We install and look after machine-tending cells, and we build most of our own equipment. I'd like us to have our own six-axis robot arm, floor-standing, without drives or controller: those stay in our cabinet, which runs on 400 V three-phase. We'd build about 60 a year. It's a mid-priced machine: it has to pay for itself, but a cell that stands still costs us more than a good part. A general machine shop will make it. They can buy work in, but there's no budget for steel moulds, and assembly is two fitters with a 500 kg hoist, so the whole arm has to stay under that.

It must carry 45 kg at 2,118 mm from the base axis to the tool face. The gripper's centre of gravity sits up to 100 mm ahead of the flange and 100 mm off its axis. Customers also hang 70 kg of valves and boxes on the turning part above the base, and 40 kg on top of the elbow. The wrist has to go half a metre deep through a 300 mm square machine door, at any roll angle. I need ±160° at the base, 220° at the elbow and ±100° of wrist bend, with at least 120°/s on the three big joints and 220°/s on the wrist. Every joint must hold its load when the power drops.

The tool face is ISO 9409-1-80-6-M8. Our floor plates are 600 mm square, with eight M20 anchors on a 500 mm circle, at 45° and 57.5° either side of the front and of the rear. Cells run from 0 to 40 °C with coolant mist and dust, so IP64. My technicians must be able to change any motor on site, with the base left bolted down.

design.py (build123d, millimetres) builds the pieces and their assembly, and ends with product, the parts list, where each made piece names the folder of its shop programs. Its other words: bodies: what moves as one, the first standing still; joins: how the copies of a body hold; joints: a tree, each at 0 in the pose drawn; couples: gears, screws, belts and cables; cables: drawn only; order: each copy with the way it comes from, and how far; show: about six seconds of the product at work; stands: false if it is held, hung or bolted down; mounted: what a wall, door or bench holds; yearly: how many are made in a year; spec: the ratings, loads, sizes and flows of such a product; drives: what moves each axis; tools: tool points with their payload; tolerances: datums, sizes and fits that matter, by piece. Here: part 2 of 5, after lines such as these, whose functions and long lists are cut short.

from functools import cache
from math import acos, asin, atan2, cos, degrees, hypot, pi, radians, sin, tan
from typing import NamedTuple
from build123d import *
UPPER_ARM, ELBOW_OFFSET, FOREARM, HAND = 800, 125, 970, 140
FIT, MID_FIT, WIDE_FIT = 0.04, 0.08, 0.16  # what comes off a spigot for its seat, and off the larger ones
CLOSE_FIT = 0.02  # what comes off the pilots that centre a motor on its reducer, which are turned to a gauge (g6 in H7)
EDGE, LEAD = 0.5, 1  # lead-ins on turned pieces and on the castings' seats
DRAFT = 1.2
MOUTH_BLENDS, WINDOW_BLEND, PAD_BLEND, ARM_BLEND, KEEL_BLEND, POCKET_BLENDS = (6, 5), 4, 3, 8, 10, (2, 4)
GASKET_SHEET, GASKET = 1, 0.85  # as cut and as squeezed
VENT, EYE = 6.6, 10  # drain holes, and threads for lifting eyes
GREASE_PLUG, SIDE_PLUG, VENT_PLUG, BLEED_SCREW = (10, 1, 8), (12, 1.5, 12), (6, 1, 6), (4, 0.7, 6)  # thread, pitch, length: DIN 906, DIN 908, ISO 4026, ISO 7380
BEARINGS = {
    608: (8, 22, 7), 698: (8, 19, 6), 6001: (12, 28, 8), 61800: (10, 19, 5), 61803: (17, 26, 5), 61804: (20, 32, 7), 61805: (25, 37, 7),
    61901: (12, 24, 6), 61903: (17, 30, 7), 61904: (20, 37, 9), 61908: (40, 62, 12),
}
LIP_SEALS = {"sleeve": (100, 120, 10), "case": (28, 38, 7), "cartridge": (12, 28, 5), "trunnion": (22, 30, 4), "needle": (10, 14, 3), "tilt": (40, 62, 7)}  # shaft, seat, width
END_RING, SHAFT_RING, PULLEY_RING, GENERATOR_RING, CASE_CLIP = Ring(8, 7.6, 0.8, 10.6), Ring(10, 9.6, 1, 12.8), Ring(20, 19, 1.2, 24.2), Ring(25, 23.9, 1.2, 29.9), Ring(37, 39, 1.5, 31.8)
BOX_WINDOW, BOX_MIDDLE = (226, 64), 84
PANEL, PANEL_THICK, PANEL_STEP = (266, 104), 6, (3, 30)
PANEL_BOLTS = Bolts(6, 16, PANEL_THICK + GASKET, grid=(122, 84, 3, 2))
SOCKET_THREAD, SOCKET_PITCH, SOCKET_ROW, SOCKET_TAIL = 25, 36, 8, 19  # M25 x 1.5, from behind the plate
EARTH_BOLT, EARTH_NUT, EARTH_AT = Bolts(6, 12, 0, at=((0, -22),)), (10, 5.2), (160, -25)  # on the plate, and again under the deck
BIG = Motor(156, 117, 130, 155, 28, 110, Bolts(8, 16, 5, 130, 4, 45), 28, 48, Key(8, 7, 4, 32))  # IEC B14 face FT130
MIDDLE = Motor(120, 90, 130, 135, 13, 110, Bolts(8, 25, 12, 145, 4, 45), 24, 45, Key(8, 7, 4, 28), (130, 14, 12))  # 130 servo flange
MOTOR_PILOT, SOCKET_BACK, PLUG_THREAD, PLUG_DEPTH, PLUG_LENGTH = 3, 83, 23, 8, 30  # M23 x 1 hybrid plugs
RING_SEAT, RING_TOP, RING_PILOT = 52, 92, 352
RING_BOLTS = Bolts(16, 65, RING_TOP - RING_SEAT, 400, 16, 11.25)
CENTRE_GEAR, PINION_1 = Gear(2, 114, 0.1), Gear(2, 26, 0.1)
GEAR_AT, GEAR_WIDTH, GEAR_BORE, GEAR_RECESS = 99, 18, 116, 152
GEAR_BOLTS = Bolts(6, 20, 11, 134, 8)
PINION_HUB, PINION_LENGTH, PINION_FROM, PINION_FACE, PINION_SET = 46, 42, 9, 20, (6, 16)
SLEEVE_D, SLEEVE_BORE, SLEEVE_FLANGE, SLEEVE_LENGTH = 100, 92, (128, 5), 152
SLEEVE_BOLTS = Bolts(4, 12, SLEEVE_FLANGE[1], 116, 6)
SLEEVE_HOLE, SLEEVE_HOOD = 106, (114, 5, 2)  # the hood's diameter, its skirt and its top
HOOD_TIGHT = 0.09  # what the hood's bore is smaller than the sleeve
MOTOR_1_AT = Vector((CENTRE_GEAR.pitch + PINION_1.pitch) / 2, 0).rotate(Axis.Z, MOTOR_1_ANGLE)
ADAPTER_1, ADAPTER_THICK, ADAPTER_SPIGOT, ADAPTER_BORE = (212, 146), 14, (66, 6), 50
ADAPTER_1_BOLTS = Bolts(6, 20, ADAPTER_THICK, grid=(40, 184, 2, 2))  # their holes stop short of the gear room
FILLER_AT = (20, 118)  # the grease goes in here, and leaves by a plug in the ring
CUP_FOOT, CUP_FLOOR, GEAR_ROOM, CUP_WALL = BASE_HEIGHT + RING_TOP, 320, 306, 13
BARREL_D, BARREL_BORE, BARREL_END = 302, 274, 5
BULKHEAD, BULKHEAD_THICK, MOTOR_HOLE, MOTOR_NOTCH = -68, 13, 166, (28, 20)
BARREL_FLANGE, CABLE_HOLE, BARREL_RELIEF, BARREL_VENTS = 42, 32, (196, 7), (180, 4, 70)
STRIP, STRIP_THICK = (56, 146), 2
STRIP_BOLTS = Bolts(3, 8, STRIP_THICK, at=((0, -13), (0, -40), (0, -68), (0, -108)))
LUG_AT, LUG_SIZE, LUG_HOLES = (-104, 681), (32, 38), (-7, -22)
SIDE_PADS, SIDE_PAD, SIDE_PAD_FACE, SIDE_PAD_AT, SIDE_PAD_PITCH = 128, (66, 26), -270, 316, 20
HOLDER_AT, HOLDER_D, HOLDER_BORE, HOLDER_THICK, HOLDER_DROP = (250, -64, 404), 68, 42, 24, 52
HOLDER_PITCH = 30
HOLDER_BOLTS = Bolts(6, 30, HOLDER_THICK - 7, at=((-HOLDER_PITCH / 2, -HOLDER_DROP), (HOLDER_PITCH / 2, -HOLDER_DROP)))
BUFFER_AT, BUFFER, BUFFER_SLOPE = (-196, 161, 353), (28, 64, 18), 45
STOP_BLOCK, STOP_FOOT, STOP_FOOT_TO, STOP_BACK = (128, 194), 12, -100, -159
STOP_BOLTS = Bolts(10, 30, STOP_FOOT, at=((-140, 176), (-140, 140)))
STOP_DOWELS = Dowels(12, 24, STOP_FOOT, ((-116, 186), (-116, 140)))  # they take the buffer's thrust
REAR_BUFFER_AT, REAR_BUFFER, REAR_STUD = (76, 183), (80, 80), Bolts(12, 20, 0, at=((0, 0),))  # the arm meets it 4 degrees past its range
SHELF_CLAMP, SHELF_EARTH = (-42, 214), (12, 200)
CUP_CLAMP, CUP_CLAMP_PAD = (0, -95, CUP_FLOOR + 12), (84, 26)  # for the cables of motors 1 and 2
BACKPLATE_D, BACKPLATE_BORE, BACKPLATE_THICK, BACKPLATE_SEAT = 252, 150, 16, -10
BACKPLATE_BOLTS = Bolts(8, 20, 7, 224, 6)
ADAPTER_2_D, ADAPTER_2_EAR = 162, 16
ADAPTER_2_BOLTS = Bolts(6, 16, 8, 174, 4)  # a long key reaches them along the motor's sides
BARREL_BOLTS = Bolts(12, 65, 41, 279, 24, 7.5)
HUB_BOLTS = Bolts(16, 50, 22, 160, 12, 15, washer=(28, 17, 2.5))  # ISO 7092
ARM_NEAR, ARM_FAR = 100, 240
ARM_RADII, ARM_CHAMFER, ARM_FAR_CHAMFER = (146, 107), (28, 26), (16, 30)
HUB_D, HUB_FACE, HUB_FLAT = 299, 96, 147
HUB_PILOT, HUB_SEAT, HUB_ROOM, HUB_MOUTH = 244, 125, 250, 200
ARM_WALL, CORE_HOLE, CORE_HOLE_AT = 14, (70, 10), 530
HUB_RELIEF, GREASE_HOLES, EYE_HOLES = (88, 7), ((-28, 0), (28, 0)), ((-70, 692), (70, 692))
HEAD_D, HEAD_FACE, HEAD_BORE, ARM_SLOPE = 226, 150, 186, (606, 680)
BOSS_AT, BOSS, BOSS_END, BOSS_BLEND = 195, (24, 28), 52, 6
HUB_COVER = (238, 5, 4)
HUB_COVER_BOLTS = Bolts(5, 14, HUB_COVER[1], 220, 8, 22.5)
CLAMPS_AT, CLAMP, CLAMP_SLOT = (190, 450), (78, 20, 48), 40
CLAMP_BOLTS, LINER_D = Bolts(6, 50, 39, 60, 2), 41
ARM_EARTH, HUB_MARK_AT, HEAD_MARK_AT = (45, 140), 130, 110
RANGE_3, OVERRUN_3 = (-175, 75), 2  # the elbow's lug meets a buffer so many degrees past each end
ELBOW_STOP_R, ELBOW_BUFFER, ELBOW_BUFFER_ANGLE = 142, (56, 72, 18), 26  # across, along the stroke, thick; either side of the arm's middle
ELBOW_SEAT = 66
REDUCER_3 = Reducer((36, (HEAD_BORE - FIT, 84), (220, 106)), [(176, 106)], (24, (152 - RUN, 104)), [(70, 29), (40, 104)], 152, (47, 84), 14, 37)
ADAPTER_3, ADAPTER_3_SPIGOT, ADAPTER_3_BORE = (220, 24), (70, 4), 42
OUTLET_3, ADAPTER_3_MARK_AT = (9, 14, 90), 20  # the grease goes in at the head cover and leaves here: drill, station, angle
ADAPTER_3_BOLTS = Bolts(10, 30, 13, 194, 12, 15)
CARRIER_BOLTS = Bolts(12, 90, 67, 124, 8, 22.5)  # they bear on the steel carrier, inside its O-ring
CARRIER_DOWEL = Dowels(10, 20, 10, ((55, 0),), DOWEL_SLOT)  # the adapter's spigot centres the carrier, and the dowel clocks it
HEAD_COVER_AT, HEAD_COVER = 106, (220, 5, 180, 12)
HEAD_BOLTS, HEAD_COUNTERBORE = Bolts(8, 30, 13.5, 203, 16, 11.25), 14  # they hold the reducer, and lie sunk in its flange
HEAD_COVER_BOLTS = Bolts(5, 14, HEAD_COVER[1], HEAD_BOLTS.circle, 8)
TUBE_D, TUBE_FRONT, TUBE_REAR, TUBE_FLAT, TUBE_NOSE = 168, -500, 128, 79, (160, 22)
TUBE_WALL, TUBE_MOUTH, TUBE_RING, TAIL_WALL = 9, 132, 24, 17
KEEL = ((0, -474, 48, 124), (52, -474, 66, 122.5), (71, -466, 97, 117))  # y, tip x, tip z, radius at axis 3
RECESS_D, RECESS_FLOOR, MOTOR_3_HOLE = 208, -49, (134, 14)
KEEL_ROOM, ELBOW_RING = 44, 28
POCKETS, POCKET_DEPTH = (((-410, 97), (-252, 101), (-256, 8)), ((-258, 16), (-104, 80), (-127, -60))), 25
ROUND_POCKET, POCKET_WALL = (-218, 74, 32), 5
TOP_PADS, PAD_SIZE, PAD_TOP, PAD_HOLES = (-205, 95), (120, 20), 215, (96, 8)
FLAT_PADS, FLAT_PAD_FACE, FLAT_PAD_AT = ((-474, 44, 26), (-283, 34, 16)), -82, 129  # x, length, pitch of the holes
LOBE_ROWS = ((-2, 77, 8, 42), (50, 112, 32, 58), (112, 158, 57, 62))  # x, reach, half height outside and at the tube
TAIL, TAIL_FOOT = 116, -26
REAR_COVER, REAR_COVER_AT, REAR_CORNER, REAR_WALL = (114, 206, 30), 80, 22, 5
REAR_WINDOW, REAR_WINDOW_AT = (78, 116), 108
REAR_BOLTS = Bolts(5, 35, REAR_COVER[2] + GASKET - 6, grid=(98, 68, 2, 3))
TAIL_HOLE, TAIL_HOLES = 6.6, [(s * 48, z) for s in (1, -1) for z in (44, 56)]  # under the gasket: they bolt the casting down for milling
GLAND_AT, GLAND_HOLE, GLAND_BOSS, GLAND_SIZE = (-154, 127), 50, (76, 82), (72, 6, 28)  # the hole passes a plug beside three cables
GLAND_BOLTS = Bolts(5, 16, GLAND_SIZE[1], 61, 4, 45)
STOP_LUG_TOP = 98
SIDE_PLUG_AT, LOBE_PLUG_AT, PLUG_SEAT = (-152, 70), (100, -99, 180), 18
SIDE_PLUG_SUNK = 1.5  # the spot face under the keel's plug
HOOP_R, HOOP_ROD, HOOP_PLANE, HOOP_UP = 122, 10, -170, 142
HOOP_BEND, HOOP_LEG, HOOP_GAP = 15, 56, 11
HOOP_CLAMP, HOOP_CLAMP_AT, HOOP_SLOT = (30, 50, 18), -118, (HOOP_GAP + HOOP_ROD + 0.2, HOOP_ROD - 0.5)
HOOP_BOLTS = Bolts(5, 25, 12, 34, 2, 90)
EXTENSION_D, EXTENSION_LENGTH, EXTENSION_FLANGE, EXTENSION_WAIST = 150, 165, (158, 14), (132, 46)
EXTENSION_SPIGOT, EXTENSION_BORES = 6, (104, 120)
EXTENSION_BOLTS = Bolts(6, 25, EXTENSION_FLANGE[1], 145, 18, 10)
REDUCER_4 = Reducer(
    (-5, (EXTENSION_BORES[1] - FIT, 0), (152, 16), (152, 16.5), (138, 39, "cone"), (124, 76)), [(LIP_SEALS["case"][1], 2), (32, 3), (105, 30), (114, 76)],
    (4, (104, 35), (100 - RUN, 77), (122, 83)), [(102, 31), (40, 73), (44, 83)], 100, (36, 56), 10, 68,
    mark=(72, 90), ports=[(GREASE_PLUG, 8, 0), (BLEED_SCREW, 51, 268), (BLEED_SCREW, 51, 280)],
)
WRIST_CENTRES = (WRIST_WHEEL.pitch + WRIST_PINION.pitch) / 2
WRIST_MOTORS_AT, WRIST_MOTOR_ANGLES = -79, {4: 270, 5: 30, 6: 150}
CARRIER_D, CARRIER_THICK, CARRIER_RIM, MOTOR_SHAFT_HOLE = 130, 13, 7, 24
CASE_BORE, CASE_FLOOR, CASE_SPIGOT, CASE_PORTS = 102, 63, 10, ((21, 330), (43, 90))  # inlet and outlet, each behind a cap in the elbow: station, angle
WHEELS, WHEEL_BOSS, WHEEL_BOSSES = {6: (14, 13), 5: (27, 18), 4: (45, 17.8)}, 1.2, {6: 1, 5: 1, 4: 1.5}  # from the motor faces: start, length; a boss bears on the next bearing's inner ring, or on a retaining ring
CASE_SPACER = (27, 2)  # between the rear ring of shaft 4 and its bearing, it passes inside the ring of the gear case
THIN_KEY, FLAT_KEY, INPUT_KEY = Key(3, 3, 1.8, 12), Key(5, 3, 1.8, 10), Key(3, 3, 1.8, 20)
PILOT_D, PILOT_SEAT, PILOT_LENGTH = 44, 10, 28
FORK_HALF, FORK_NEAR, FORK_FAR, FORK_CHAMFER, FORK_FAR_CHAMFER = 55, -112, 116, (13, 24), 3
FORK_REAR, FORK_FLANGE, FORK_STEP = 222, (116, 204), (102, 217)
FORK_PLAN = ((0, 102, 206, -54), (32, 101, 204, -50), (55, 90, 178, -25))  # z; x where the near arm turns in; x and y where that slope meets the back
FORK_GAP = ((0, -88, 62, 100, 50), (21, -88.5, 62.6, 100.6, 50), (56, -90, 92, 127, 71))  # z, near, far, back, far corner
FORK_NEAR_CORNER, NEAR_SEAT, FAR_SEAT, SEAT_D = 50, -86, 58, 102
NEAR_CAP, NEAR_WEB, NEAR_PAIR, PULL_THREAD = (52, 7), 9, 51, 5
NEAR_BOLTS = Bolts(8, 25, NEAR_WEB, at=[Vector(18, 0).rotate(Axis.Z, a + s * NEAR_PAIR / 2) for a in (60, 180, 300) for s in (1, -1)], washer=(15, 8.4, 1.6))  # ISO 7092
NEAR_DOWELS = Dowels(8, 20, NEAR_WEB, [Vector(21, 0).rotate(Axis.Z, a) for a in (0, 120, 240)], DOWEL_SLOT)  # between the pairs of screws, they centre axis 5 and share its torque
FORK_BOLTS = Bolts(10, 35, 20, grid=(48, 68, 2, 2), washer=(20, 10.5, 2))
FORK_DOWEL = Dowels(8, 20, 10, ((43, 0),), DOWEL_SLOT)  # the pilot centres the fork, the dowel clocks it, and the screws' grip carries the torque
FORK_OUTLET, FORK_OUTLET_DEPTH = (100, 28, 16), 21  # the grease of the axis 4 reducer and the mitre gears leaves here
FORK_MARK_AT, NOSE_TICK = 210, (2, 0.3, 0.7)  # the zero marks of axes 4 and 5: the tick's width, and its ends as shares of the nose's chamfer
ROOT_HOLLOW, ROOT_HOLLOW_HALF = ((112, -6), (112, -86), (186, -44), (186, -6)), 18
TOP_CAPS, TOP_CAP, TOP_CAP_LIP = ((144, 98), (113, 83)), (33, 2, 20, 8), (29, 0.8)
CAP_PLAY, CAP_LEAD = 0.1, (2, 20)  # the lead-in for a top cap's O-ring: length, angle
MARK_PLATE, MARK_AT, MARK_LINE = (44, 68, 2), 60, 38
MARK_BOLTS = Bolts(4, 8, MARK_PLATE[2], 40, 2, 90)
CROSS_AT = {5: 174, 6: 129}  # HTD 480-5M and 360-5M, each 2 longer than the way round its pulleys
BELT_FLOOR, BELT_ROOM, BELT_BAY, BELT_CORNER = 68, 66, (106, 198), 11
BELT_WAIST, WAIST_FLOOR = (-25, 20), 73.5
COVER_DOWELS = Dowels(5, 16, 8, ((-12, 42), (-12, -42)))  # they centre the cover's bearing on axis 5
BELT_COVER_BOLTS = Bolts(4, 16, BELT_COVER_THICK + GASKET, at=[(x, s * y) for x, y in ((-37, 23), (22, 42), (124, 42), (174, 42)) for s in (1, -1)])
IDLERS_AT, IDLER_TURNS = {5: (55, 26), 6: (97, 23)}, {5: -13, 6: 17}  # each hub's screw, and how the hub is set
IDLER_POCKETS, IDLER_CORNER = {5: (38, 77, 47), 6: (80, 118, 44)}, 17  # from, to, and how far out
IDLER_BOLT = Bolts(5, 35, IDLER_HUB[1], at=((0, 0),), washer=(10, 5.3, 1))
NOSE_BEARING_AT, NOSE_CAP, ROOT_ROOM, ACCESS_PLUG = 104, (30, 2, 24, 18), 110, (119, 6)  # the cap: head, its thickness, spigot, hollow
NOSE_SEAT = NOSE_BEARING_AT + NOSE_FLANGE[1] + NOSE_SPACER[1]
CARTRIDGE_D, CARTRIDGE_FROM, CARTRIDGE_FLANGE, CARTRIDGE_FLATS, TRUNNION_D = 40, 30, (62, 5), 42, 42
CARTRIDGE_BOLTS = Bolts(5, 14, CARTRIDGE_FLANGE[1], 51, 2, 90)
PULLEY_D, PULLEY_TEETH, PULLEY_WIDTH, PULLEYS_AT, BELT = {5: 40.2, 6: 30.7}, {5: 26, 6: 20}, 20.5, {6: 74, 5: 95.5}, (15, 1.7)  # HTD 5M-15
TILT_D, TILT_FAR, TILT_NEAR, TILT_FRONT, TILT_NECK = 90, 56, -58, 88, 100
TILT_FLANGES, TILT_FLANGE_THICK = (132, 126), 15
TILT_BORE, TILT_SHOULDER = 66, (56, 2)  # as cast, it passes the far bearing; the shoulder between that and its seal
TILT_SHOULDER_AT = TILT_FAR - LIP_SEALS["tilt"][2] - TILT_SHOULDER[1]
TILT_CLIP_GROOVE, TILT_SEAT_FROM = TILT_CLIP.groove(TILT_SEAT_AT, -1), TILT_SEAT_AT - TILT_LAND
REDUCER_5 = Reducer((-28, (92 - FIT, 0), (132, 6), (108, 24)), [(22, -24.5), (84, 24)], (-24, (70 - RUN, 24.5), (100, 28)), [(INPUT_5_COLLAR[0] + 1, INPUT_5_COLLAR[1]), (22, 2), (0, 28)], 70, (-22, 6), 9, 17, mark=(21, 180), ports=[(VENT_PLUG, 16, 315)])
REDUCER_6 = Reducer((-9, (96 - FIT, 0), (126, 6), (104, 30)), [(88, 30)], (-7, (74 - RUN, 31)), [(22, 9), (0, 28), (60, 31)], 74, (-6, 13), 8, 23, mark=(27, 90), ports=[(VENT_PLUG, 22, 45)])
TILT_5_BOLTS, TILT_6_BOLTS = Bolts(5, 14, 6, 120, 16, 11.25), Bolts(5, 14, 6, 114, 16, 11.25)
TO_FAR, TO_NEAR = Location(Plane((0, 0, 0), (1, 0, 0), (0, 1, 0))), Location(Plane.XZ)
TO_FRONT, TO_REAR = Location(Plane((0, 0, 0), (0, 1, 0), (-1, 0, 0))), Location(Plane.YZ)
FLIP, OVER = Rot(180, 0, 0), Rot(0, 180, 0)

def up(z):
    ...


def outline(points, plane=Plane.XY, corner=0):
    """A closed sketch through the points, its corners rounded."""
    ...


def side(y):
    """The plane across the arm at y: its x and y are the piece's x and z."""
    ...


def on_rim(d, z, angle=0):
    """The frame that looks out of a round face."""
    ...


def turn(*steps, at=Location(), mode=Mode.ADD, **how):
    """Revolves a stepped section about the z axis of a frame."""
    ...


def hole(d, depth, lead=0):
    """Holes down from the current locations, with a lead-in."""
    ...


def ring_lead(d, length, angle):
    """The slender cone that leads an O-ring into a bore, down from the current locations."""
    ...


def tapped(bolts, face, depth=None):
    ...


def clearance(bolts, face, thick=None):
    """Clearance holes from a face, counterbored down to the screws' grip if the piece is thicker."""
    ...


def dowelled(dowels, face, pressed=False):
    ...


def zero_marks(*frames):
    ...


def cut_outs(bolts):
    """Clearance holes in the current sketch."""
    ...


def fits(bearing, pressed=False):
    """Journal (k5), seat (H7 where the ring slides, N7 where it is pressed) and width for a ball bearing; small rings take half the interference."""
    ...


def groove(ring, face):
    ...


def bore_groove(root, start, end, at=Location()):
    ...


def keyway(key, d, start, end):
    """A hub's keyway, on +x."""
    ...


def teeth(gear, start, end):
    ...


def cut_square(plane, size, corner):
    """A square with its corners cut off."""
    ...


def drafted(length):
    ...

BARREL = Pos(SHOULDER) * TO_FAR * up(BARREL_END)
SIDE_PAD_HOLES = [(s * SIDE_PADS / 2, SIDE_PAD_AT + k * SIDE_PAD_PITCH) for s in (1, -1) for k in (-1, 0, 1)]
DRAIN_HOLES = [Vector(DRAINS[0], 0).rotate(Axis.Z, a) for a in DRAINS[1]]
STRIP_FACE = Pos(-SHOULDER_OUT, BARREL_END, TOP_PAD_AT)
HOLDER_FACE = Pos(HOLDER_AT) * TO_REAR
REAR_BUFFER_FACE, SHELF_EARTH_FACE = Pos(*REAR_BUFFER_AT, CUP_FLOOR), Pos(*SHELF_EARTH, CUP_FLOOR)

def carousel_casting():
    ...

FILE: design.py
def make_carousel():
    foot, floor = up(CUP_FOOT) * FLIP, up(CUP_FLOOR)
    with BuildPart() as carousel:
        add(carousel_casting())
        split(bisect_by=Plane.YZ.offset(HOLDER_AT[0]), keep=Keep.BOTTOM)
        # Axis 1: gear room, sleeve seal, motor seat, grease filler and drains
        with Locations(foot):
            hole(RING_PILOT, GEAR_ROOM - CUP_FOOT, LEAD)
        tapped(RING_BOLTS, foot)
        with Locations(up(GEAR_ROOM) * FLIP):
            hole(*LIP_SEALS["sleeve"][1:], LEAD)
        with Locations(floor):
            hole(SLEEVE_HOLE, CUP_FLOOR - GEAR_ROOM)
            with Locations(MOTOR_1_AT):
                hole(ADAPTER_SPIGOT[0], CUP_FLOOR - GEAR_ROOM)
            with Locations(FILLER_AT):
                hole(GREASE_PLUG[0], CUP_FLOOR - GEAR_ROOM)
            with Locations(*DRAIN_HOLES):
                hole(VENT, CUP_FLOOR - CUP_FOOT)
        tapped(ADAPTER_1_BOLTS, floor * Pos(MOTOR_1_AT))
        # Both buffers of axis 2, the cable clamps and the earth lead
        tapped(STOP_BOLTS, floor)
        dowelled(STOP_DOWELS, floor, pressed=True)
        tapped(REAR_STUD, REAR_BUFFER_FACE)
        for face in (floor * Pos(*SHELF_CLAMP), Pos(CUP_CLAMP)):
            tapped(CLAMP_BOLTS, face)
        with Locations(SHELF_EARTH_FACE):
            hole(EARTH_BOLT.d, EARTH_BOLT.depth)
        # Axis 2: the backplate's seat, the reducer's screws, and vents through both walls
        with Locations(BARREL):
            hole(BACKPLATE_D, -BACKPLATE_SEAT, LEAD)
            with PolarLocations(BARREL_VENTS[0] / 2, *BARREL_VENTS[1:]):
                hole(VENT, BARREL_END - BULKHEAD + 1)
        tapped(BARREL_BOLTS, BARREL)
        tapped(BACKPLATE_BOLTS, BARREL * up(BACKPLATE_SEAT))
        # Pads for the strip, the hose holder and the user's 70 kg
        tapped(STRIP_BOLTS, STRIP_FACE)
        tapped(HOLDER_BOLTS, HOLDER_FACE)
        with Locations(side(SIDE_PAD_FACE)), Locations(*SIDE_PAD_HOLES):
            hole(8, 18)
        with Locations(*[(LUG_AT[0], y, LUG_AT[1]) for y in LUG_HOLES]):
            hole(6, 14)
    return carousel.part


# ---------------------------------------------------------------- Upper arm, about axis 2
HEAD_AXIS, HUB_FLOOR = up(UPPER_ARM) * TO_FAR, HUB_SEAT + HUB_BOLTS.grip + 2
ARM_CLAMPS = [up(z) * TO_FAR * up(ARM_FAR) for z in CLAMPS_AT]
ARM_EARTH_FACE = Pos(ARM_EARTH[0], ARM_FAR, ARM_EARTH[1]) * TO_FAR
ARM_MARKS = Pos(HUB_MARK_AT, HUB_FACE, 0) * TO_NEAR, HEAD_AXIS * on_rim(HEAD_D, HEAD_MARK_AT)
RIB_TOP = ARM_NEAR - ELBOW_BUFFER[2]
RIB_PLANE = up(UPPER_ARM) * side(RIB_TOP).location
ELBOW_BUFFER_SPOTS = {s: Rot(0, 0, 270 + s * ELBOW_BUFFER_ANGLE) * Pos(ELBOW_STOP_R, 0) for s in (-1, 1)}


def buffer_end(spot, y):
    """The two ends of a line across a buffer of axis 3, so far along its stroke."""
    return [(spot * Pos(s * ELBOW_BUFFER[0] / 2, y)).position for s in ((-1, 1) if y > 0 else (1, -1))]


def arm_section(y, inset):
    """The arm's side view at y: two rounds and their tangents."""
    low, high = (r - inset for r in ARM_RADII)
    lean = asin((low - high) / UPPER_ARM)
    a, b = (low * cos(lean), low * sin(lean)), (high * cos(lean), UPPER_ARM + high * sin(lean))
    with BuildSketch(side(y)) as section:
        with BuildLine():
            Line(a, b)
            ThreePointArc(b, (0, UPPER_ARM + high), (-b[0], b[1]))
            Line((-b[0], b[1]), (-a[0], a[1]))
            ThreePointArc((-a[0], a[1]), (0, -low), a)
        make_face()
    return section.sketch


def arm_beam(wall):
    near, far = ARM_NEAR + ARM_CHAMFER[1], ARM_FAR - ARM_FAR_CHAMFER[1]
    rows = [(ARM_NEAR + wall, ARM_CHAMFER[0] + wall / 2), (near + wall / 2, wall), (far - wall / 4, wall + drafted(far - near)), (ARM_FAR - wall, ARM_FAR_CHAMFER[0] + wall * 0.6)]
    with BuildPart() as beam:
        loft([arm_section(*row) for row in rows], ruled=True)
        fillet(edges().filter_by(Plane.XZ), ARM_BLEND)
    return beam.part


def arm_slope(wall):
    """What the far side gives up at the top, for the axis 3 reducer."""
    low, high = (z - 1.3 * wall for z in ARM_SLOPE)
    floor = [(ARM_NEAR, high), (ARM_NEAR, 2 * UPPER_ARM)] if wall else [(HEAD_FACE, 2 * UPPER_ARM)]
    with BuildPart() as slope:
        extrude(outline([(ARM_FAR + 9, low - 7), (HEAD_FACE, high), *floor, (ARM_FAR + 9, 2 * UPPER_ARM)], Plane.YZ), HUB_D, both=True)
    return slope.part


@cache
def upper_arm_shell():
    near, far = ARM_NEAR + ARM_CHAMFER[1], ARM_FAR - ARM_FAR_CHAMFER[1]
    with BuildPart() as shell:
        add(arm_beam(0))
        turn(ARM_NEAR, (HEAD_D - 12, ARM_NEAR + 0.1), (HEAD_D - 1, ARM_NEAR + 6, "cone"), (HEAD_D, near, "cone"), (HEAD_D - 1.2, HEAD_FACE + 2, "cone"), edge=0, at=HEAD_AXIS)
        add(arm_slope(0), mode=Mode.SUBTRACT)
        turn(HUB_FACE, (HUB_D - 12, HUB_FACE + 0.1), (HUB_D - 1, HUB_FACE + 6, "cone"), (HUB_D, near, "cone"), (HUB_D - 3.5, far + 1, "cone"), (HUB_D - 32, ARM_FAR, "cone"), edge=0, at=TO_FAR)
        with BuildSketch(side(BOSS_END)):
            with Locations((0, BOSS_AT)):
                RectangleRounded(*BOSS, 4)
        extrude(amount=BOSS_END - ARM_NEAR - 2, taper=-2)
        fillet(edges().filter_by(lambda e: abs(e.center().Y - ARM_NEAR) < 0.01 and hypot(e.center().X, e.center().Z - BOSS_AT) < BOSS[1]), BOSS_BLEND)
        # The rib that the buffers of axis 3 butt against
        corners = [p for s, spot in ELBOW_BUFFER_SPOTS.items() for p in buffer_end(spot, -s * (ELBOW_BUFFER[1] / 2 + drafted(ELBOW_BUFFER[2])))]
        extrude(outline(corners, Plane(RIB_PLANE), 3), RIB_TOP - ARM_NEAR - 2, taper=-DRAFT)
    return shell.part


@cache
def upper_arm_room():
    """The beam's hollow and the hub's."""
    floor = HUB_FLOOR
    with BuildPart() as room:
        add(arm_beam(ARM_WALL))
        add(arm_slope(ARM_WALL), mode=Mode.SUBTRACT)
        turn(0, (HUB_D - 14, floor), (HUB_ROOM - 30, floor + 1), edge=0, at=TO_FAR, mode=Mode.SUBTRACT)
        turn(floor, (HUB_ROOM, ARM_FAR - ARM_WALL - 1), edge=5, at=TO_FAR)
    return room.part


def make_upper_arm():
    floor = HUB_FLOOR
    with BuildPart() as arm:
        add(upper_arm_shell())
        add(upper_arm_room(), mode=Mode.SUBTRACT)
        split(bisect_by=Plane.YZ.offset(-HUB_FLAT))
        # Shoulder: the carrier's seat, its screws and two grease holes
        with Locations(side(HUB_FACE)):
            hole(HUB_PILOT, HUB_SEAT - HUB_FACE, LEAD)
            hole(HUB_RELIEF[0], HUB_SEAT - HUB_FACE + HUB_RELIEF[1])
        clearance(HUB_BOLTS, TO_FAR * up(floor), floor - HUB_SEAT)
        with Locations(TO_FAR * up(floor)), Locations(*GREASE_HOLES):
            hole(GREASE_PLUG[0], floor - HUB_SEAT)
        with Locations(TO_FAR * up(ARM_FAR)):
            hole(HUB_MOUTH, ARM_WALL + 2, LEAD)
            with Locations((0, -CORE_HOLE_AT)):
                hole(CORE_HOLE[0], ARM_WALL + 1, LEAD)
        tapped(HUB_COVER_BOLTS, TO_FAR * up(ARM_FAR), depth=ARM_WALL + 2)
        for face in ARM_CLAMPS:
            tapped(CLAMP_BOLTS, face, ARM_WALL + 1)
        with Locations(ARM_EARTH_FACE):
            hole(EARTH_BOLT.d, ARM_WALL + 1)
        zero_marks(*ARM_MARKS)
        # Elbow: the reducer's seat, and two threads for lifting eyes
        with Locations(HEAD_AXIS * up(HEAD_FACE)):
            hole(HEAD_BORE, HEAD_FACE - ARM_NEAR, LEAD)
        tapped(HEAD_BOLTS, HEAD_AXIS * up(HEAD_FACE))
        with Locations(side(ARM_NEAR)), Locations(*EYE_HOLES):
            hole(EYE, HEAD_FACE - ARM_NEAR)
    return arm.part


# ---------------------------------------------------------------- Elbow housing, about axis 3
BOTH_SIDES = (1, TO_NEAR), (-1, TO_FAR)
MOUTH = Pos(TUBE_FRONT, 0, ELBOW_OFFSET) * TO_FRONT
REAR_FACE = Pos(TUBE_REAR, 0, REAR_COVER_AT) * TO_REAR
HOOP_FACE = Pos(TUBE_REAR, HOOP_CLAMP_AT, HOOP_UP) * TO_REAR
KEEL_FOOT = up(-KEEL[0][3]) * FLIP
SIDE_PLUG_FACE = Pos(SIDE_PLUG_AT[0], SIDE_PLUG_SUNK - KEEL[-1][0], SIDE_PLUG_AT[1]) * TO_NEAR
GLAND_FACE = Pos(GLAND_AT[0], GLAND_BOSS[1], GLAND_AT[1]) * TO_FAR
CASE_HATCHES = [MOUTH * on_rim(TUBE_D, WRIST_MOTORS_AT + z, angle) for z, angle in CASE_PORTS]
FLAT_PAD_HOLES = [[(x + s * pitch / 2, FLAT_PAD_AT) for s in (1, -1)] for x, _, pitch in FLAT_PADS]
TOP_PAD_HOLES = [(x, s * PAD_HOLES[0] / 2, PAD_TOP) for x in TOP_PADS for s in (1, -1)]


def keel_section(y, tip_x, tip_z, r):
    """The keel's side view: from its tip under the tube, round axis 3, and back inside the tube."""
    touch = atan2(tip_z, tip_x) + acos(r / hypot(tip_x, tip_z))
    low = (r * cos(touch), r * sin(touch))
    with BuildSketch(side(y)) as section:
        with BuildLine():
            Polyline((r, 0), (r - 6, ELBOW_OFFSET), (tip_x, ELBOW_OFFSET), (tip_x - 1, tip_z), low)
            ThreePointArc(low, (0, -r), (r, 0))
        make_face()
    return section.sketch


def lobe(wall):
    with BuildPart() as part:
        for x, reach, outer, inner in LOBE_ROWS[bool(wall):]:
            half = [(-reach + 1.5 * wall, outer - wall), (-52, inner - wall), (0, inner - wall + 2)]
            with BuildSketch(Plane.YZ.offset(x - wall / TUBE_WALL)):
                Polygon(*[(y, ELBOW_OFFSET + z) for y, z in half[::-1]], *[(y, ELBOW_OFFSET - z) for y, z in half], align=None)
                fillet(vertices().group_by(Axis.X)[0], 6)
        loft()
        if not wall:
            extrude(faces().sort_by(Axis.X)[-1], TUBE_REAR - LOBE_ROWS[-1][0])
    return part.part


def top_pad(x, top):
    """A saddle across the tube, drafted toward both of its ends."""
    with BuildPart() as pad:
        with BuildSketch(Plane.XY.offset(top)):
            with Locations((x, 0)):
                Polygon(*[(s * (PAD_SIZE[1] / 2 + 1 - drafted(abs(y))), y) for s in (1, -1) for y in (-s * PAD_SIZE[0] / 2, 0, s * PAD_SIZE[0] / 2)], align=None)
            fillet(vertices().filter_by(lambda v: abs(v.Y) > 1), 8)
        extrude(amount=PAD_TOP - 40 - top, taper=-4)
    return pad.part


def stop_lug():
    """One block between both buffers of axis 3, hollowed round the cable entry."""
    swings = {-1: RANGE_3[1] + OVERRUN_3, 1: RANGE_3[0] - OVERRUN_3}
    corners = [p for s, spot in ELBOW_BUFFER_SPOTS.items() for p in buffer_end(Rot(0, 0, -swings[s]) * spot, s * (ELBOW_BUFFER[1] / 2 + drafted(ELBOW_BUFFER[2])))]
    with BuildPart() as lug:
        extrude(outline(corners, side(STOP_LUG_TOP), 4), STOP_LUG_TOP - KEEL[1][0], taper=-DRAFT)
        turn(0, (GLAND_BOSS[0] - 2, 0.1), (GLAND_BOSS[0], STOP_LUG_TOP - GLAND_BOSS[1], "cone"), edge=0, at=GLAND_FACE, mode=Mode.SUBTRACT)
    return lug.part


@cache
def elbow_shell():
    length = TUBE_REAR - TUBE_FRONT
    with BuildPart() as pockets:
        face = side(-TUBE_FLAT - 1)
        for corners in POCKETS:
            extrude(outline(corners, face, 11), -POCKET_DEPTH, taper=12)
        with BuildSketch(face):
            with Locations(ROUND_POCKET[:2]):
                Circle(ROUND_POCKET[2])
        extrude(amount=-POCKET_DEPTH + 8, taper=12)
    with BuildPart() as keel:
        loft([keel_section(s * y, *row) for s, rows in ((-1, KEEL[::-1]), (1, KEEL[1:])) for y, *row in rows], ruled=True)
        fillet(edges().filter_by(lambda e: abs(abs(e.center().Y) - KEEL[1][0]) < 0.01 and e.center().Z < KEEL[0][2] - 8), KEEL_BLEND)
        add(pockets.part, mode=Mode.SUBTRACT)
        fillet([e for rim in faces().filter_by(Plane.XZ).sort_by(Axis.Y)[0].inner_wires() for e in rim.edges()], POCKET_BLENDS[0])
        fillet(faces().filter_by(Plane.XZ).sort_by(Axis.Y)[1:-1].edges(), POCKET_BLENDS[1])
    with BuildPart() as shell:
        turn(-length, (TUBE_D, -TUBE_NOSE[1]), (TUBE_NOSE[0], 0, "cone"), edge=0, at=MOUTH)
        # The pockets run up into the tube's flank, as far as its wall allows
        add(pockets.part, mode=Mode.SUBTRACT)
        turn(-length + 1, (TUBE_D - 2 * (TUBE_WALL - POCKET_WALL), -TUBE_NOSE[1]), edge=0, at=MOUTH)
        with Locations((0, 0, ELBOW_OFFSET)):
            Box(3 * length, 2 * TUBE_FLAT, 2 * TUBE_D, mode=Mode.INTERSECT)
        add([keel.part, lobe(0), *[top_pad(x, PAD_TOP) for x in TOP_PADS]])
        tail = [(0, TAIL_FOOT), (TAIL / 2, TAIL_FOOT + drafted(TAIL / 2)), (TAIL / 2, ELBOW_OFFSET - 20)]
        extrude(outline(tail + [(-y, z) for y, z in tail[:0:-1]], Plane.YZ.offset(TUBE_REAR)), -TAIL / 2)
        for s in (1, -1):
            with BuildSketch(side(s * FLAT_PAD_FACE)):
                for x, size, _ in FLAT_PADS:
                    with Locations((x, FLAT_PAD_AT)):
                        SlotOverall(size, 18)
            extrude(amount=-8 * s, taper=-10)
        with BuildSketch(side(GLAND_BOSS[1])):
            with Locations(GLAND_AT):
                Circle(GLAND_BOSS[0] / 2)
        extrude(amount=24, taper=-4)
        add(stop_lug())
        with BuildSketch(side(RECESS_FLOOR)):
            Circle(RECESS_D / 2 - 2)
        extrude(amount=TUBE_FLAT + RECESS_FLOOR + 1, taper=-5, mode=Mode.SUBTRACT)
    return shell.part


def motor_3_hole(y):
    """The motor's flange passes it."""
    with BuildSketch(side(y)) as opening:
        add(cut_square(Plane.XY, *MOTOR_3_HOLE))
        fillet(vertices(), 6)
    return opening.sketch


@cache
def elbow_room():
    """Tube, keel and lobe are one dry hollow, drained at the keel; the motors, plugs and gear case in it are sealed."""
    length, bore = TUBE_REAR - TUBE_FRONT, TUBE_D - 2 * TUBE_WALL
    with BuildPart() as room:
        turn(-length + TAIL_WALL, (bore, -TUBE_RING), edge=5, at=MOUTH)
        with Locations((0, 0, ELBOW_OFFSET)):
            Box(3 * length, 2 * (TUBE_FLAT - TUBE_WALL), 2 * TUBE_D, mode=Mode.INTERSECT)
        extrude(keel_section(KEEL_ROOM, KEEL[-1][1] + 70, KEEL[-1][2] - 40, KEEL[-1][3] - TUBE_WALL), 2 * KEEL_ROOM, dir=(0, -1, 0))
        add(lobe(TUBE_WALL))
        turn(-TUBE_D, (RECESS_D + 2 * TUBE_WALL, RECESS_FLOOR + TUBE_WALL), edge=5, at=TO_FAR, mode=Mode.SUBTRACT)
        turn(ELBOW_SEAT - ELBOW_RING, (ADAPTER_3[0] + 2 * TUBE_WALL, TUBE_D), edge=5, at=TO_FAR, mode=Mode.SUBTRACT)
        extrude(motor_3_hole(RECESS_FLOOR - 1), TUBE_FLAT - RECESS_FLOOR + 1, dir=(0, 1, 0))
        with BuildSketch(Plane.YZ.offset(TUBE_REAR + 5)):
            with Locations((0, REAR_WINDOW_AT)):
                RectangleRounded(*REAR_WINDOW, 16)
        extrude(amount=-44)
    return room.part


def make_elbow_housing():
    with BuildPart() as elbow:
        add(elbow_shell())
        add(elbow_room(), mode=Mode.SUBTRACT)
        with Locations(MOUTH):
            hole(TUBE_MOUTH, TUBE_RING + 1, LEAD)
        tapped(EXTENSION_BOLTS, MOUTH)
        # Far side: the adapter's seat, the cable entry, and the ways to the gear case's plugs
        with Locations(TO_FAR * up(TUBE_FLAT)):
            hole(ADAPTER_3[0], TUBE_FLAT - ELBOW_SEAT)
        tapped(ADAPTER_3_BOLTS, TO_FAR * up(ELBOW_SEAT))
        with Locations(GLAND_FACE):
            hole(GLAND_HOLE, GLAND_BOSS[1] - KEEL[1][0], LEAD)
        tapped(GLAND_BOLTS, GLAND_FACE, GLAND_BOSS[1] - KEEL[1][0])
        with Locations(*[face * up(TUBE_WALL) for face in CASE_HATCHES]):
            hole(FORK_BOLTS.counterbore, 3 * TUBE_WALL)
        # Rear face
        tapped(REAR_BOLTS, REAR_FACE)
        with Locations(REAR_FACE), Locations(*TAIL_HOLES):
            hole(TAIL_HOLE, TAIL_WALL + 1)
        tapped(HOOP_BOLTS, HOOP_FACE, TAIL_WALL + 1)
        with Locations(KEEL_FOOT):
            hole(VENT, 2 * TUBE_WALL + 2)
        # Pads for the user's 40 kg and for hose holders, and the plugs in the keel and the lobe
        with Locations(*TOP_PAD_HOLES):
            hole(PAD_HOLES[1], 18)
        with Locations(*[Pos(x, s * FLAT_PAD_FACE, z) * way for s, way in BOTH_SIDES for x, z in FLAT_PAD_HOLES[0]]):
            hole(5, 6)
        with Locations(side(FLAT_PAD_FACE)):
            with Locations(*FLAT_PAD_HOLES[1]):
                hole(6, -2 * FLAT_PAD_FACE)
            with Locations(SIDE_PLUG_AT):
                hole(SIDE_PLUG[0], -FLAT_PAD_FACE)
                hole(PLUG_SEAT, SIDE_PLUG_FACE.position.Y - FLAT_PAD_FACE)
        with Locations(Pos(LOBE_PLUG_AT) * up(TUBE_WALL)):
            hole(PLUG_SEAT, TUBE_WALL)
            hole(SIDE_PLUG[0], 3 * TUBE_WALL)
    return elbow.part


# ---------------------------------------------------------------- Fork and tilt body, about the wrist centre
CROSS = {axis: Pos(x, 0, 0) * TO_FAR for axis, x in CROSS_AT.items()}
IDLER_SEATS = {axis: TO_FAR * Pos(*spot, PULLEYS_AT[axis] - 0.5) for axis, spot in IDLERS_AT.items()}
MARK_FACE = Pos(MARK_AT, FORK_NEAR, 0) * TO_NEAR
FORK_OUTLET_FACE, FORK_MARK, TILT_INLET = Pos(FORK_OUTLET) * TO_FRONT, TO_FRONT * on_rim(FORK_FLANGE[0], -FORK_MARK_AT, 90), TO_FAR * on_rim(TILT_D, 0, 90)
TICK_ENDS = [Vector(FORK_CHAMFER[0] * (1 - share) - FORK_HALF, FORK_NEAR + FORK_CHAMFER[1] * share) for share in NOSE_TICK[1:]]


def fork_side_view(y, inset):
    with BuildSketch(side(y)) as view:
        with Locations((FORK_REAR, 0)):
            SlotCenterToCenter(2 * FORK_REAR, 2 * (FORK_HALF - inset))
    return view.sketch


def fork_gap(z, near, far, back, corner):
    with BuildSketch(Plane.XY.offset(z)) as gap:
        with Locations((back, near)):
            Rectangle(back + 2 * FORK_HALF, far - near, align=(Align.MAX, Align.MIN))
        fillet(vertices().sort_by_distance((back, near))[0], FORK_NEAR_CORNER)
        fillet(vertices().sort_by_distance((back, far))[0], corner)
    return gap.sketch

def fork_plan(z, turn_in, back, back_y):
    front, near, far = -2 * FORK_HALF, FORK_NEAR - 6, FORK_FAR + 9
    with BuildSketch(Plane.XY.offset(z)) as plan:
        Polygon((front, near), (turn_in, near), (back, back_y), (back, far), (front, far), align=None)
        fillet(vertices().sort_by_distance((turn_in, near))[0], 40)
    return plan.sketch


def mirrored(rows):
    return [(-z, *rest) for z, *rest in rows[:0:-1]] + list(rows)


def belt_bays():
    """The two ends of the belt room, where the bearing sleeves stand."""
    with BuildSketch() as bays:
        Circle(BELT_ROOM / 2)
        with Locations((BELT_BAY[0], 0)):
            RectangleRounded(BELT_BAY[1] - BELT_BAY[0], BELT_ROOM, BELT_CORNER, align=(Align.MIN, Align.CENTER))
    return bays.sketch


def belt_waist():
    with BuildSketch() as waist:
        with Locations((0, BELT_WAIST[0])):
            RectangleRounded(BELT_BAY[0] + 2 * BELT_CORNER, BELT_WAIST[1] - BELT_WAIST[0], BELT_CORNER, align=Align.MIN)
    return waist.sketch


def idler_pocket(axis):
    start, end, reach = IDLER_POCKETS[axis]
    with BuildSketch() as pocket:
        with Locations((start, 0)):
            RectangleRounded(end - start, reach, IDLER_CORNER, align=Align.MIN)
    return pocket.sketch


@cache
def fork_shell():
    with BuildPart() as shell:
        loft([fork_side_view(*row) for row in ((FORK_NEAR, FORK_CHAMFER[0]), (FORK_NEAR + FORK_CHAMFER[1], 0), (FORK_FAR - FORK_FAR_CHAMFER, 0), (FORK_FAR, FORK_FAR_CHAMFER))], ruled=True)
        loft([fork_plan(*row) for row in mirrored(FORK_PLAN)], ruled=True, mode=Mode.INTERSECT)
        turn(-FORK_REAR, (FORK_STEP[0], -FORK_STEP[1]), (FORK_FLANGE[0], -FORK_FLANGE[1]), (FORK_FLANGE[0] - 12, -FORK_FLANGE[1] + 36, "cone"), edge=0, at=TO_FRONT)
        loft([fork_gap(*row) for row in mirrored(FORK_GAP)], ruled=True, mode=Mode.SUBTRACT)
        turn(NEAR_SEAT - 8, (SEAT_D, NEAR_SEAT), edge=0, at=TO_FAR)
        turn(FAR_SEAT, (SEAT_D - 6, FAR_SEAT + 0.1), (SEAT_D + 2, FAR_SEAT + 32, "cone"), edge=0, at=TO_FAR)
    return shell.part


def root_room():
    """It lightens the root's near side."""
    with BuildPart() as room:
        extrude(outline(ROOT_HOLLOW, corner=8), ROOT_HOLLOW_HALF, both=True)
        fillet(edges().filter_by(Plane.XY), 4)
    return room.part


def make_fork():
    rear, floor = Pos(FORK_REAR, 0, 0) * TO_REAR, up(BELT_FLOOR)
    with BuildPart() as fork:
        add(fork_shell())
        add(root_room(), mode=Mode.SUBTRACT)
        # Root: the room for the mitre gears, and the screws into the axis 4 reducer
        with Locations(rear):
            hole(PILOT_D, FORK_REAR - ROOT_ROOM, LEAD)
            hole(fits(698)[1], FORK_REAR - FORK_GAP[0][3] + 1)
        with Locations(Pos(FORK_GAP[0][3] - 1, 0, 0) * TO_FRONT):
            hole(NOSE_CAP[2], NOSE_SEAT - FORK_GAP[0][3] + 1)
        dowelled(FORK_DOWEL, rear)
        with Locations(FORK_OUTLET_FACE * up(8)):
            hole(GREASE_PLUG[0], FORK_OUTLET_DEPTH + 8)
        clearance(FORK_BOLTS, Pos(FORK_GAP[0][3] - 6, 0, 0) * TO_FRONT, FORK_REAR - FORK_GAP[0][3] + 6)
        # Far arm: belt room, idlers and bearing sleeves
        for shape, y in ((belt_bays(), BELT_FLOOR), (belt_waist(), WAIST_FLOOR), *[(idler_pocket(axis), seat.position.Y) for axis, seat in IDLER_SEATS.items()]):
            extrude(TO_FAR * up(y) * shape, FORK_FAR - y, dir=(0, 1, 0), mode=Mode.SUBTRACT)
        for seat in IDLER_SEATS.values():
            tapped(IDLER_BOLT, seat)
        for frame, d, depth in ((CROSS[5], CARTRIDGE_D, BELT_FLOOR - 10), (CROSS[6], CARTRIDGE_D, BELT_FLOOR - 10), (TO_FAR, TRUNNION_D, BELT_FLOOR - FAR_SEAT)):
            with Locations(frame * floor):
                hole(d, depth, LEAD)
            tapped(CARTRIDGE_BOLTS, frame * floor, depth=min(depth, CARTRIDGE_BOLTS.depth))
        tapped(BELT_COVER_BOLTS, TO_FAR * up(FORK_FAR))
        dowelled(COVER_DOWELS, TO_FAR * up(FORK_FAR), pressed=True)
        with Locations(up(FORK_HALF)), Locations(*TOP_CAPS):
            hole(TOP_CAP[2], FORK_HALF - BELT_ROOM / 2 + BELT_CORNER)
            ring_lead(TOP_CAP[2], *CAP_LEAD)
        # Near arm: the screws into the axis 5 reducer lie under the cap
        with Locations(side(FORK_NEAR)):
            hole(NEAR_CAP[0], NEAR_SEAT - NEAR_WEB - FORK_NEAR, EDGE)
        clearance(NEAR_BOLTS, side(NEAR_SEAT - NEAR_WEB))
        dowelled(NEAR_DOWELS, side(NEAR_SEAT - NEAR_WEB))
        tapped(MARK_BOLTS, MARK_FACE)
        # Zero marks: a dot for axis 4, and the tick on the nose for axis 5
        zero_marks(FORK_MARK)
        start, end = TICK_ENDS
        with BuildSketch(Plane((start + end) / 2, end - start)):
            SlotCenterToCenter((end - start).length, NOSE_TICK[0])
            split(bisect_by=Plane.XZ)
        revolve(axis=Axis(start, end - start), mode=Mode.SUBTRACT)
    return fork.part


@cache
def tilt_shell():
    side_flange, front_flange = TILT_FLANGES
    with BuildPart() as shell:
        back = TILT_NEAR + TILT_FLANGE_THICK
        turn(TILT_NEAR, (side_flange, back), (side_flange - 22, back + 3, "cone"), (side_flange - 24, back + 16, "cone"), (TILT_D, back + 22, "cone"), (TILT_D, TILT_FAR), edge=0, at=TO_FAR)
        back = TILT_FRONT - TILT_FLANGE_THICK
        turn(0, (TILT_D - 6, 1), (TILT_D - 4, back - 26, "cone"), (TILT_NECK, back - 12, "cone"), (front_flange - 14, back - 2, "cone"), (front_flange, back, "cone"), (front_flange, TILT_FRONT), edge=0, at=TO_FRONT)
    return shell.part


def tilt_room():
    """The hollow round the mitre gears; its tapered end leads the far bearing into its seat."""
    taper = (TILT_BORE - BEARINGS[61908][1]) / 2
    with BuildPart() as room:
        turn(TILT_NEAR, (TILT_BORE, TILT_SEAT_FROM - taper), (TILT_BORE - 4 * taper, TILT_SEAT_FROM + taper, "cone"), edge=0, at=TO_FAR)
    return room.part


def make_tilt_body():
    """The seats of the axis 5 reducer and of the far bearing both open to the near side, so that they are bored in line."""
    near, far, front = TO_NEAR * up(-TILT_NEAR), TO_FAR * up(TILT_FAR), TO_FRONT * up(TILT_FRONT)
    with BuildPart() as body:
        add(tilt_shell())
        with Locations(near):
            hole(round(REDUCER_5.case[1][0]), 1 - REDUCER_5.case[0], LEAD)
            hole(fits(61908, True)[1], TILT_SHOULDER_AT - TILT_NEAR)
        add(tilt_room(), mode=Mode.SUBTRACT)
        bore_groove(*TILT_CLIP_GROOVE, at=TO_FAR)
        tapped(TILT_5_BOLTS, near)
        with Locations(far):
            hole(*LIP_SEALS["tilt"][1:], LEAD)
            hole(TILT_SHOULDER[0], TILT_FAR)
        with Locations(TILT_INLET):
            hole(GREASE_PLUG[0], TILT_D / 2)  # the grease goes in here, and leaves by both reducers' cases
        with Locations(front):
            hole(round(REDUCER_6.case[1][0]), TILT_FRONT - BELT_FLOOR, LEAD)
        with Locations(TO_FRONT * up(BELT_FLOOR)):
            hole(CARTRIDGE_D, BELT_FLOOR - 8, EDGE)
        tapped(TILT_6_BOLTS, front)
        tapped(CARTRIDGE_BOLTS, TO_FRONT * up(BELT_FLOOR))
    return body.part


# ---------------------------------------------------------------- Base and axis 1: made pieces
SOCKET_SPOTS = [((k - 2.5) * SOCKET_PITCH, SOCKET_ROW) for k in range(6)]


def make_connector_plate():
    with BuildPart() as plate:
        with BuildSketch():
            RectangleRounded(*PANEL, 8)
            cut_outs(PANEL_BOLTS)
            with Locations(*SOCKET_SPOTS):
                Circle(SOCKET_THREAD / 2, mode=Mode.SUBTRACT)
            with EARTH_BOLT.spots():
                Circle(EARTH_BOLT.d / 2, mode=Mode.SUBTRACT)
        extrude(amount=PANEL_THICK)
    return plate.part


def make_connector_gasket():
    with BuildPart() as gasket:
        with BuildSketch():
            RectangleRounded(*PANEL, 8)
            RectangleRounded(*BOX_WINDOW, 10, mode=Mode.SUBTRACT)
            cut_outs(PANEL_BOLTS)
        extrude(amount=GASKET_SHEET)
    return gasket.part


def make_cable_sleeve():
    """It is hardened and ground where the gear room's seal runs."""
    with BuildPart() as sleeve:
        turn(0, SLEEVE_FLANGE, (SLEEVE_D - FIT, SLEEVE_LENGTH), bore=[(SLEEVE_BORE, SLEEVE_LENGTH)], edge=LEAD)
        clearance(SLEEVE_BOLTS, FLIP)
    return sleeve.part


def make_sleeve_hood():
    """Pressed on the sleeve's top, it keeps grit and drip water off the seal. It is steel like the sleeve, so that it stays tight when warm."""
    d, skirt, top = SLEEVE_HOOD
    with BuildPart() as hood:
        turn(-skirt, (d, top), bore=[(SLEEVE_D - FIT - HOOD_TIGHT, 0), (SLEEVE_BORE, top)], edge=0.8)
    return hood.part


def make_centre_gear():
    with BuildPart() as gear:
        turn(0, (CENTRE_GEAR.tip, GEAR_WIDTH), bore=[(GEAR_BORE, GEAR_BOLTS.grip), (GEAR_RECESS, GEAR_WIDTH)])
        clearance(GEAR_BOLTS, up(GEAR_BOLTS.grip))
        teeth(CENTRE_GEAR, 0, GEAR_WIDTH)
    return gear.part


def make_axis_1_pinion():
    hub = PINION_LENGTH - PINION_FACE
    with BuildPart() as pinion:
        turn(0, (PINION_HUB, hub), (PINION_1.tip, PINION_LENGTH), bore=[(BIG.shaft, PINION_LENGTH)])
        keyway(BIG.key, BIG.shaft, 0, PINION_LENGTH)
        with Locations(Plane.YZ.offset(PINION_HUB / 2) * Pos(0, PINION_SET[1])):
            hole(PINION_SET[0], PINION_HUB / 2 - BIG.shaft / 2)
        teeth(PINION_1, hub, PINION_LENGTH)
    return pinion.part


def make_axis_1_adapter():
    with BuildPart() as adapter:
        with BuildSketch():
            SlotOverall(*ADAPTER_1, rotation=90)
        extrude(amount=ADAPTER_THICK)
        turn(-ADAPTER_SPIGOT[1], (ADAPTER_SPIGOT[0] - FIT, 1))
        with Locations(up(ADAPTER_THICK)):
            hole(BIG.pilot, MOTOR_PILOT + 0.5, EDGE)
            hole(ADAPTER_BORE, ADAPTER_THICK + ADAPTER_SPIGOT[1])
        clearance(BIG.bolts, FLIP, ADAPTER_THICK)
        clearance(ADAPTER_1_BOLTS, up(ADAPTER_THICK))
        for face in (FLIP, up(ADAPTER_THICK - MOTOR_PILOT)):
            groove("adapter", face)
    return adapter.part


# ---------------------------------------------------------------- Carousel and upper arm: made pieces
BUFFER_FACE = Pos(BUFFER_AT) * Rot(0, -BUFFER_SLOPE, 0)
STOP_PLACE = Pos(BUFFER_AT[0], STOP_BLOCK[1], CUP_FLOOR)


def make_backplate():
    """It closes the axis 2 reducer and is centred in its case, and stays in the barrel when the motor is changed."""
    with BuildPart() as plate:
        turn(0, (BACKPLATE_D - WIDE_FIT, -BACKPLATE_SEAT), (BACKPLATE_D - CLOSE_FIT, BACKPLATE_THICK), bore=[(BACKPLATE_BORE, BACKPLATE_THICK)])
        clearance(BACKPLATE_BOLTS, up(BACKPLATE_THICK), BACKPLATE_THICK)
        tapped(ADAPTER_2_BOLTS, FLIP)
        for ring in ("spigot", "backplate"):
            groove(ring, FLIP)
    return plate.part


def adapter_2_outline():
    with BuildSketch() as sketch:
        Circle(ADAPTER_2_D / 2)
        for angle in (0, 90):
            SlotCenterToCenter(ADAPTER_2_BOLTS.circle + 0.5, ADAPTER_2_EAR, rotation=angle)
        fillet(vertices().filter_by(lambda v: abs(hypot(v.X, v.Y) - ADAPTER_2_D / 2) < 0.01 and min(abs(v.X), abs(v.Y)) > 1), 6.5)
    return sketch.sketch


def make_axis_2_adapter():
    """It comes out of the barrel's mouth with the motor and the input gear."""
    with BuildPart() as adapter:
        extrude(adapter_2_outline(), ADAPTER_2_BOLTS.grip)
        turn(1, (BACKPLATE_BORE - CLOSE_FIT, ADAPTER_THICK))
        with Locations(FLIP):
            hole(BIG.pilot, MOTOR_PILOT + 0.5, EDGE)
        with Locations(up(ADAPTER_THICK)):
            hole(ADAPTER_BORE, ADAPTER_THICK, EDGE)
        clearance(BIG.bolts, up(ADAPTER_THICK), ADAPTER_THICK)
        clearance(ADAPTER_2_BOLTS, FLIP)
        groove("motor", FLIP)
    return adapter.part


def make_barrel_strip():
    with BuildPart() as strip:
        with BuildSketch():
            Rectangle(*STRIP, align=(Align.CENTER, Align.MAX))
            fillet(vertices(), 2)
            cut_outs(STRIP_BOLTS)
        extrude(amount=STRIP_THICK)
    return strip.part


def make_hose_holder():
    foot = HOLDER_PITCH + 18
    with BuildPart() as holder:
        with BuildSketch():
            Circle(HOLDER_D / 2)
            Rectangle(foot, HOLDER_DROP + 10, align=(Align.CENTER, Align.MAX))
            fillet(vertices().filter_by(lambda v: v.Y < -1), 9)
        extrude(amount=HOLDER_THICK)
        with Locations(up(HOLDER_THICK)):
            hole(HOLDER_BORE, HOLDER_THICK, LEAD)
        clearance(HOLDER_BOLTS, up(HOLDER_THICK), HOLDER_THICK)
    return holder.part


def make_stop_block():
    """It carries the buffer on its slope."""
    low, high = ((STOP_PLACE.inverse() * BUFFER_FACE * Pos(s * (BUFFER[0] / 2 + 3), 0, -BUFFER[2])).position for s in (-1, 1))
    back, end = STOP_BACK - BUFFER_AT[0], STOP_FOOT_TO - BUFFER_AT[0]
    with BuildPart() as block:
        with BuildSketch(Plane.XZ):
            Polygon((low.X + low.Z, 0), (end, 0), (end, STOP_FOOT), (back - 4, STOP_FOOT), (back - 4, high.Z), (high.X, high.Z), (low.X, low.Z), align=None)
            fillet(vertices().sort_by_distance((back - 4, STOP_FOOT))[0], 10.5)
        extrude(amount=STOP_BLOCK[1] - STOP_BLOCK[0])
        clearance(STOP_BOLTS, STOP_PLACE.inverse() * up(CUP_FLOOR + STOP_FOOT))
        dowelled(STOP_DOWELS, STOP_PLACE.inverse() * up(CUP_FLOOR + STOP_FOOT))
    return block.part


def make_hose_clamp():
    """A bridge that squeezes a rubber liner round the cables."""
    with BuildPart() as clamp:
        with BuildSketch(Plane.XZ):
            Rectangle(CLAMP[0], CLAMP[2], align=(Align.CENTER, Align.MIN))
            fillet(vertices().group_by(Axis.Y)[-1], 2)
            SlotOverall(2 * CLAMP_SLOT, CLAMP_SLOT, rotation=90, mode=Mode.SUBTRACT)
        extrude(amount=CLAMP[1] / 2, both=True)
        clearance(CLAMP_BOLTS, up(CLAMP[2]), CLAMP[2])
    return clamp.part


def make_hub_cover():
    d, thick, spigot = HUB_COVER
    with BuildPart() as cover:
        turn(-spigot, (HUB_MOUTH - WIDE_FIT, 0), (d, thick), bore=[(HUB_MOUTH - 12, 1), (0, thick)], edge=LEAD)
        clearance(HUB_COVER_BOLTS, up(thick))
    return cover.part


def make_head_cover():
    d, thick, crown, high = HEAD_COVER
    with BuildPart() as cover:
        turn(-1.5, (REDUCER_3.case_bore[0][0] - FIT, 0), (d, thick), (crown, high), bore=[(crown - 16, high - GREASE_PLUG[2]), (0, high)], edge=LEAD)
        with Locations(up(high)):
            hole(GREASE_PLUG[0], high)
        clearance(HEAD_COVER_BOLTS, up(thick))
    return cover.part


# ---------------------------------------------------------------- Elbow: made pieces
OUTLET_3_FACE, ADAPTER_3_MARK = on_rim(ADAPTER_3[0], *OUTLET_3[1:]), on_rim(ADAPTER_3[0], ADAPTER_3_MARK_AT)


def make_axis_3_adapter():
    d, thick = ADAPTER_3
    top = thick + ADAPTER_3_SPIGOT[1]
    with BuildPart() as adapter:
        turn(0, (d - WIDE_FIT, thick), (ADAPTER_3_SPIGOT[0] - FIT, top), bore=[(MIDDLE.pilot, MOTOR_PILOT + 0.5), (ADAPTER_3_BORE, top)])
        clearance(ADAPTER_3_BOLTS, up(thick), thick)
        tapped(MIDDLE.bolts, FLIP)
        groove("adapter", up(MOTOR_PILOT) * FLIP)
        tapped(CARRIER_BOLTS, up(thick), depth=thick)
        dowelled(CARRIER_DOWEL, up(thick))
        with Locations(OUTLET_3_FACE):
            hole(GREASE_PLUG[0], GREASE_PLUG[2] + 4)
            hole(OUTLET_3[0], d / 2)
        zero_marks(ADAPTER_3_MARK)
    return adapter.part


def rear_outline():
    with BuildSketch() as sketch:
        Rectangle(*REAR_COVER[:2])
        chamfer(vertices(), REAR_CORNER)
        fillet(vertices(), 4)
    return sketch.sketch


def rear_window():
    with BuildSketch() as sketch:
        with Locations((0, REAR_WINDOW_AT - REAR_COVER_AT)):
            RectangleRounded(*REAR_WINDOW, 16)
    return sketch.sketch


def rear_pocket():
    with BuildSketch() as sketch:
        RectangleRounded(REAR_WINDOW[0], REAR_COVER[1] - 30, 16)
    return sketch.sketch


def make_rear_cover():
    with BuildPart() as cover:
        extrude(rear_outline(), REAR_COVER[2])
        extrude(rear_pocket(), REAR_COVER[2] - REAR_WALL, mode=Mode.SUBTRACT)
        clearance(REAR_BOLTS._replace(grip=REAR_BOLTS.grip - GASKET), up(REAR_COVER[2]), REAR_COVER[2])
    return cover.part


def make_rear_gasket():
    with BuildPart() as gasket:
        with BuildSketch():
            add(rear_outline())
            add(rear_window(), mode=Mode.SUBTRACT)
            cut_outs(REAR_BOLTS)
        extrude(amount=GASKET_SHEET)
    return gasket.part


HOOP_OPEN = asin(HOOP_GAP / 2 / hypot(HOOP_R, HOOP_BEND)) + atan2(HOOP_BEND, HOOP_R)
HOOP_LEG_AT = Vector(HOOP_R, -HOOP_BEND).rotate(Axis.Z, degrees(HOOP_OPEN))


def make_hoop():
    """A hose guide: a ring in the xy plane, whose two ends turn down into the clamp."""
    start = Vector(HOOP_R, 0).rotate(Axis.Z, degrees(HOOP_OPEN))
    knee, foot = HOOP_LEG_AT - (0, 0, HOOP_BEND), HOOP_LEG_AT - (0, 0, HOOP_BEND + HOOP_LEG)
    other = lambda p: Vector(p.X, -p.Y, p.Z)
    with BuildPart() as hoop:
        with BuildLine() as path:
            Line(foot, knee)
            TangentArc(knee, start, tangent=(0, 0, 1))
            ThreePointArc(start, (-HOOP_R, 0), other(start))
            TangentArc(other(knee), other(start), tangent=(0, 0, 1))
            Line(other(knee), other(foot))
        with BuildSketch(Plane(foot)):
            Circle(HOOP_ROD / 2)
        sweep(path=path.wire())
    return hoop.part


def make_hoop_clamp():
    """It stands 0.5 clear of the housing, and so presses the hoop's legs."""
    with BuildPart() as clamp:
        Box(*HOOP_CLAMP, align=(Align.CENTER, Align.CENTER, Align.MIN))
        Box(HOOP_CLAMP[0], HOOP_SLOT[0], 2 * HOOP_SLOT[1], mode=Mode.SUBTRACT)
        clearance(HOOP_BOLTS._replace(grip=HOOP_BOLTS.grip - 0.5), up(HOOP_CLAMP[2]), HOOP_CLAMP[2])
    return clamp.part


MOTOR_SPOTS = {axis: Rot(0, 0, a) * Pos(WRIST_CENTRES, 0) for axis, a in WRIST_MOTOR_ANGLES.items()}
CASE_LENGTH = -WRIST_MOTORS_AT - EXTENSION_SPIGOT - CARRIER_RIM
CASE_SPACER_AT = sum(WHEELS[4]) + GENERATOR_RING.thick
CASE_BEARING_AT, CASE_RING_AT = CASE_SPACER_AT + CASE_SPACER[1], CARRIER_RIM + 2
CASE_CLIP_GROOVE, STUB_FACE = CASE_CLIP.groove(CASE_BEARING_AT - CARRIER_RIM, -1), MOTOR_SPOTS[4] * up(CASE_FLOOR - CARRIER_RIM) * FLIP
CASE_PORT_FACES = [on_rim(CARRIER_D, z - CARRIER_RIM, angle) for z, angle in CASE_PORTS]
WHEEL_BEARINGS = {4: 61803, 5: 61800}
SHAFT_KEYS = {4: FLAT_KEY, 5: FLAT_KEY, 6: THIN_KEY}
CENTRE_AT = FOREARM + TUBE_FRONT - WRIST_MOTORS_AT  # the wrist centre, from the motor faces
MITRE_AT = {axis: CENTRE_AT - x for axis, x in CROSS_AT.items()}
INPUT_4 = EXTENSION_LENGTH - WRIST_MOTORS_AT
PILOT_BEARING_AT = INPUT_4 + REDUCER_4.output[-1][1] - PILOT_SEAT + PILOT_LENGTH - BEARINGS[61903][2]
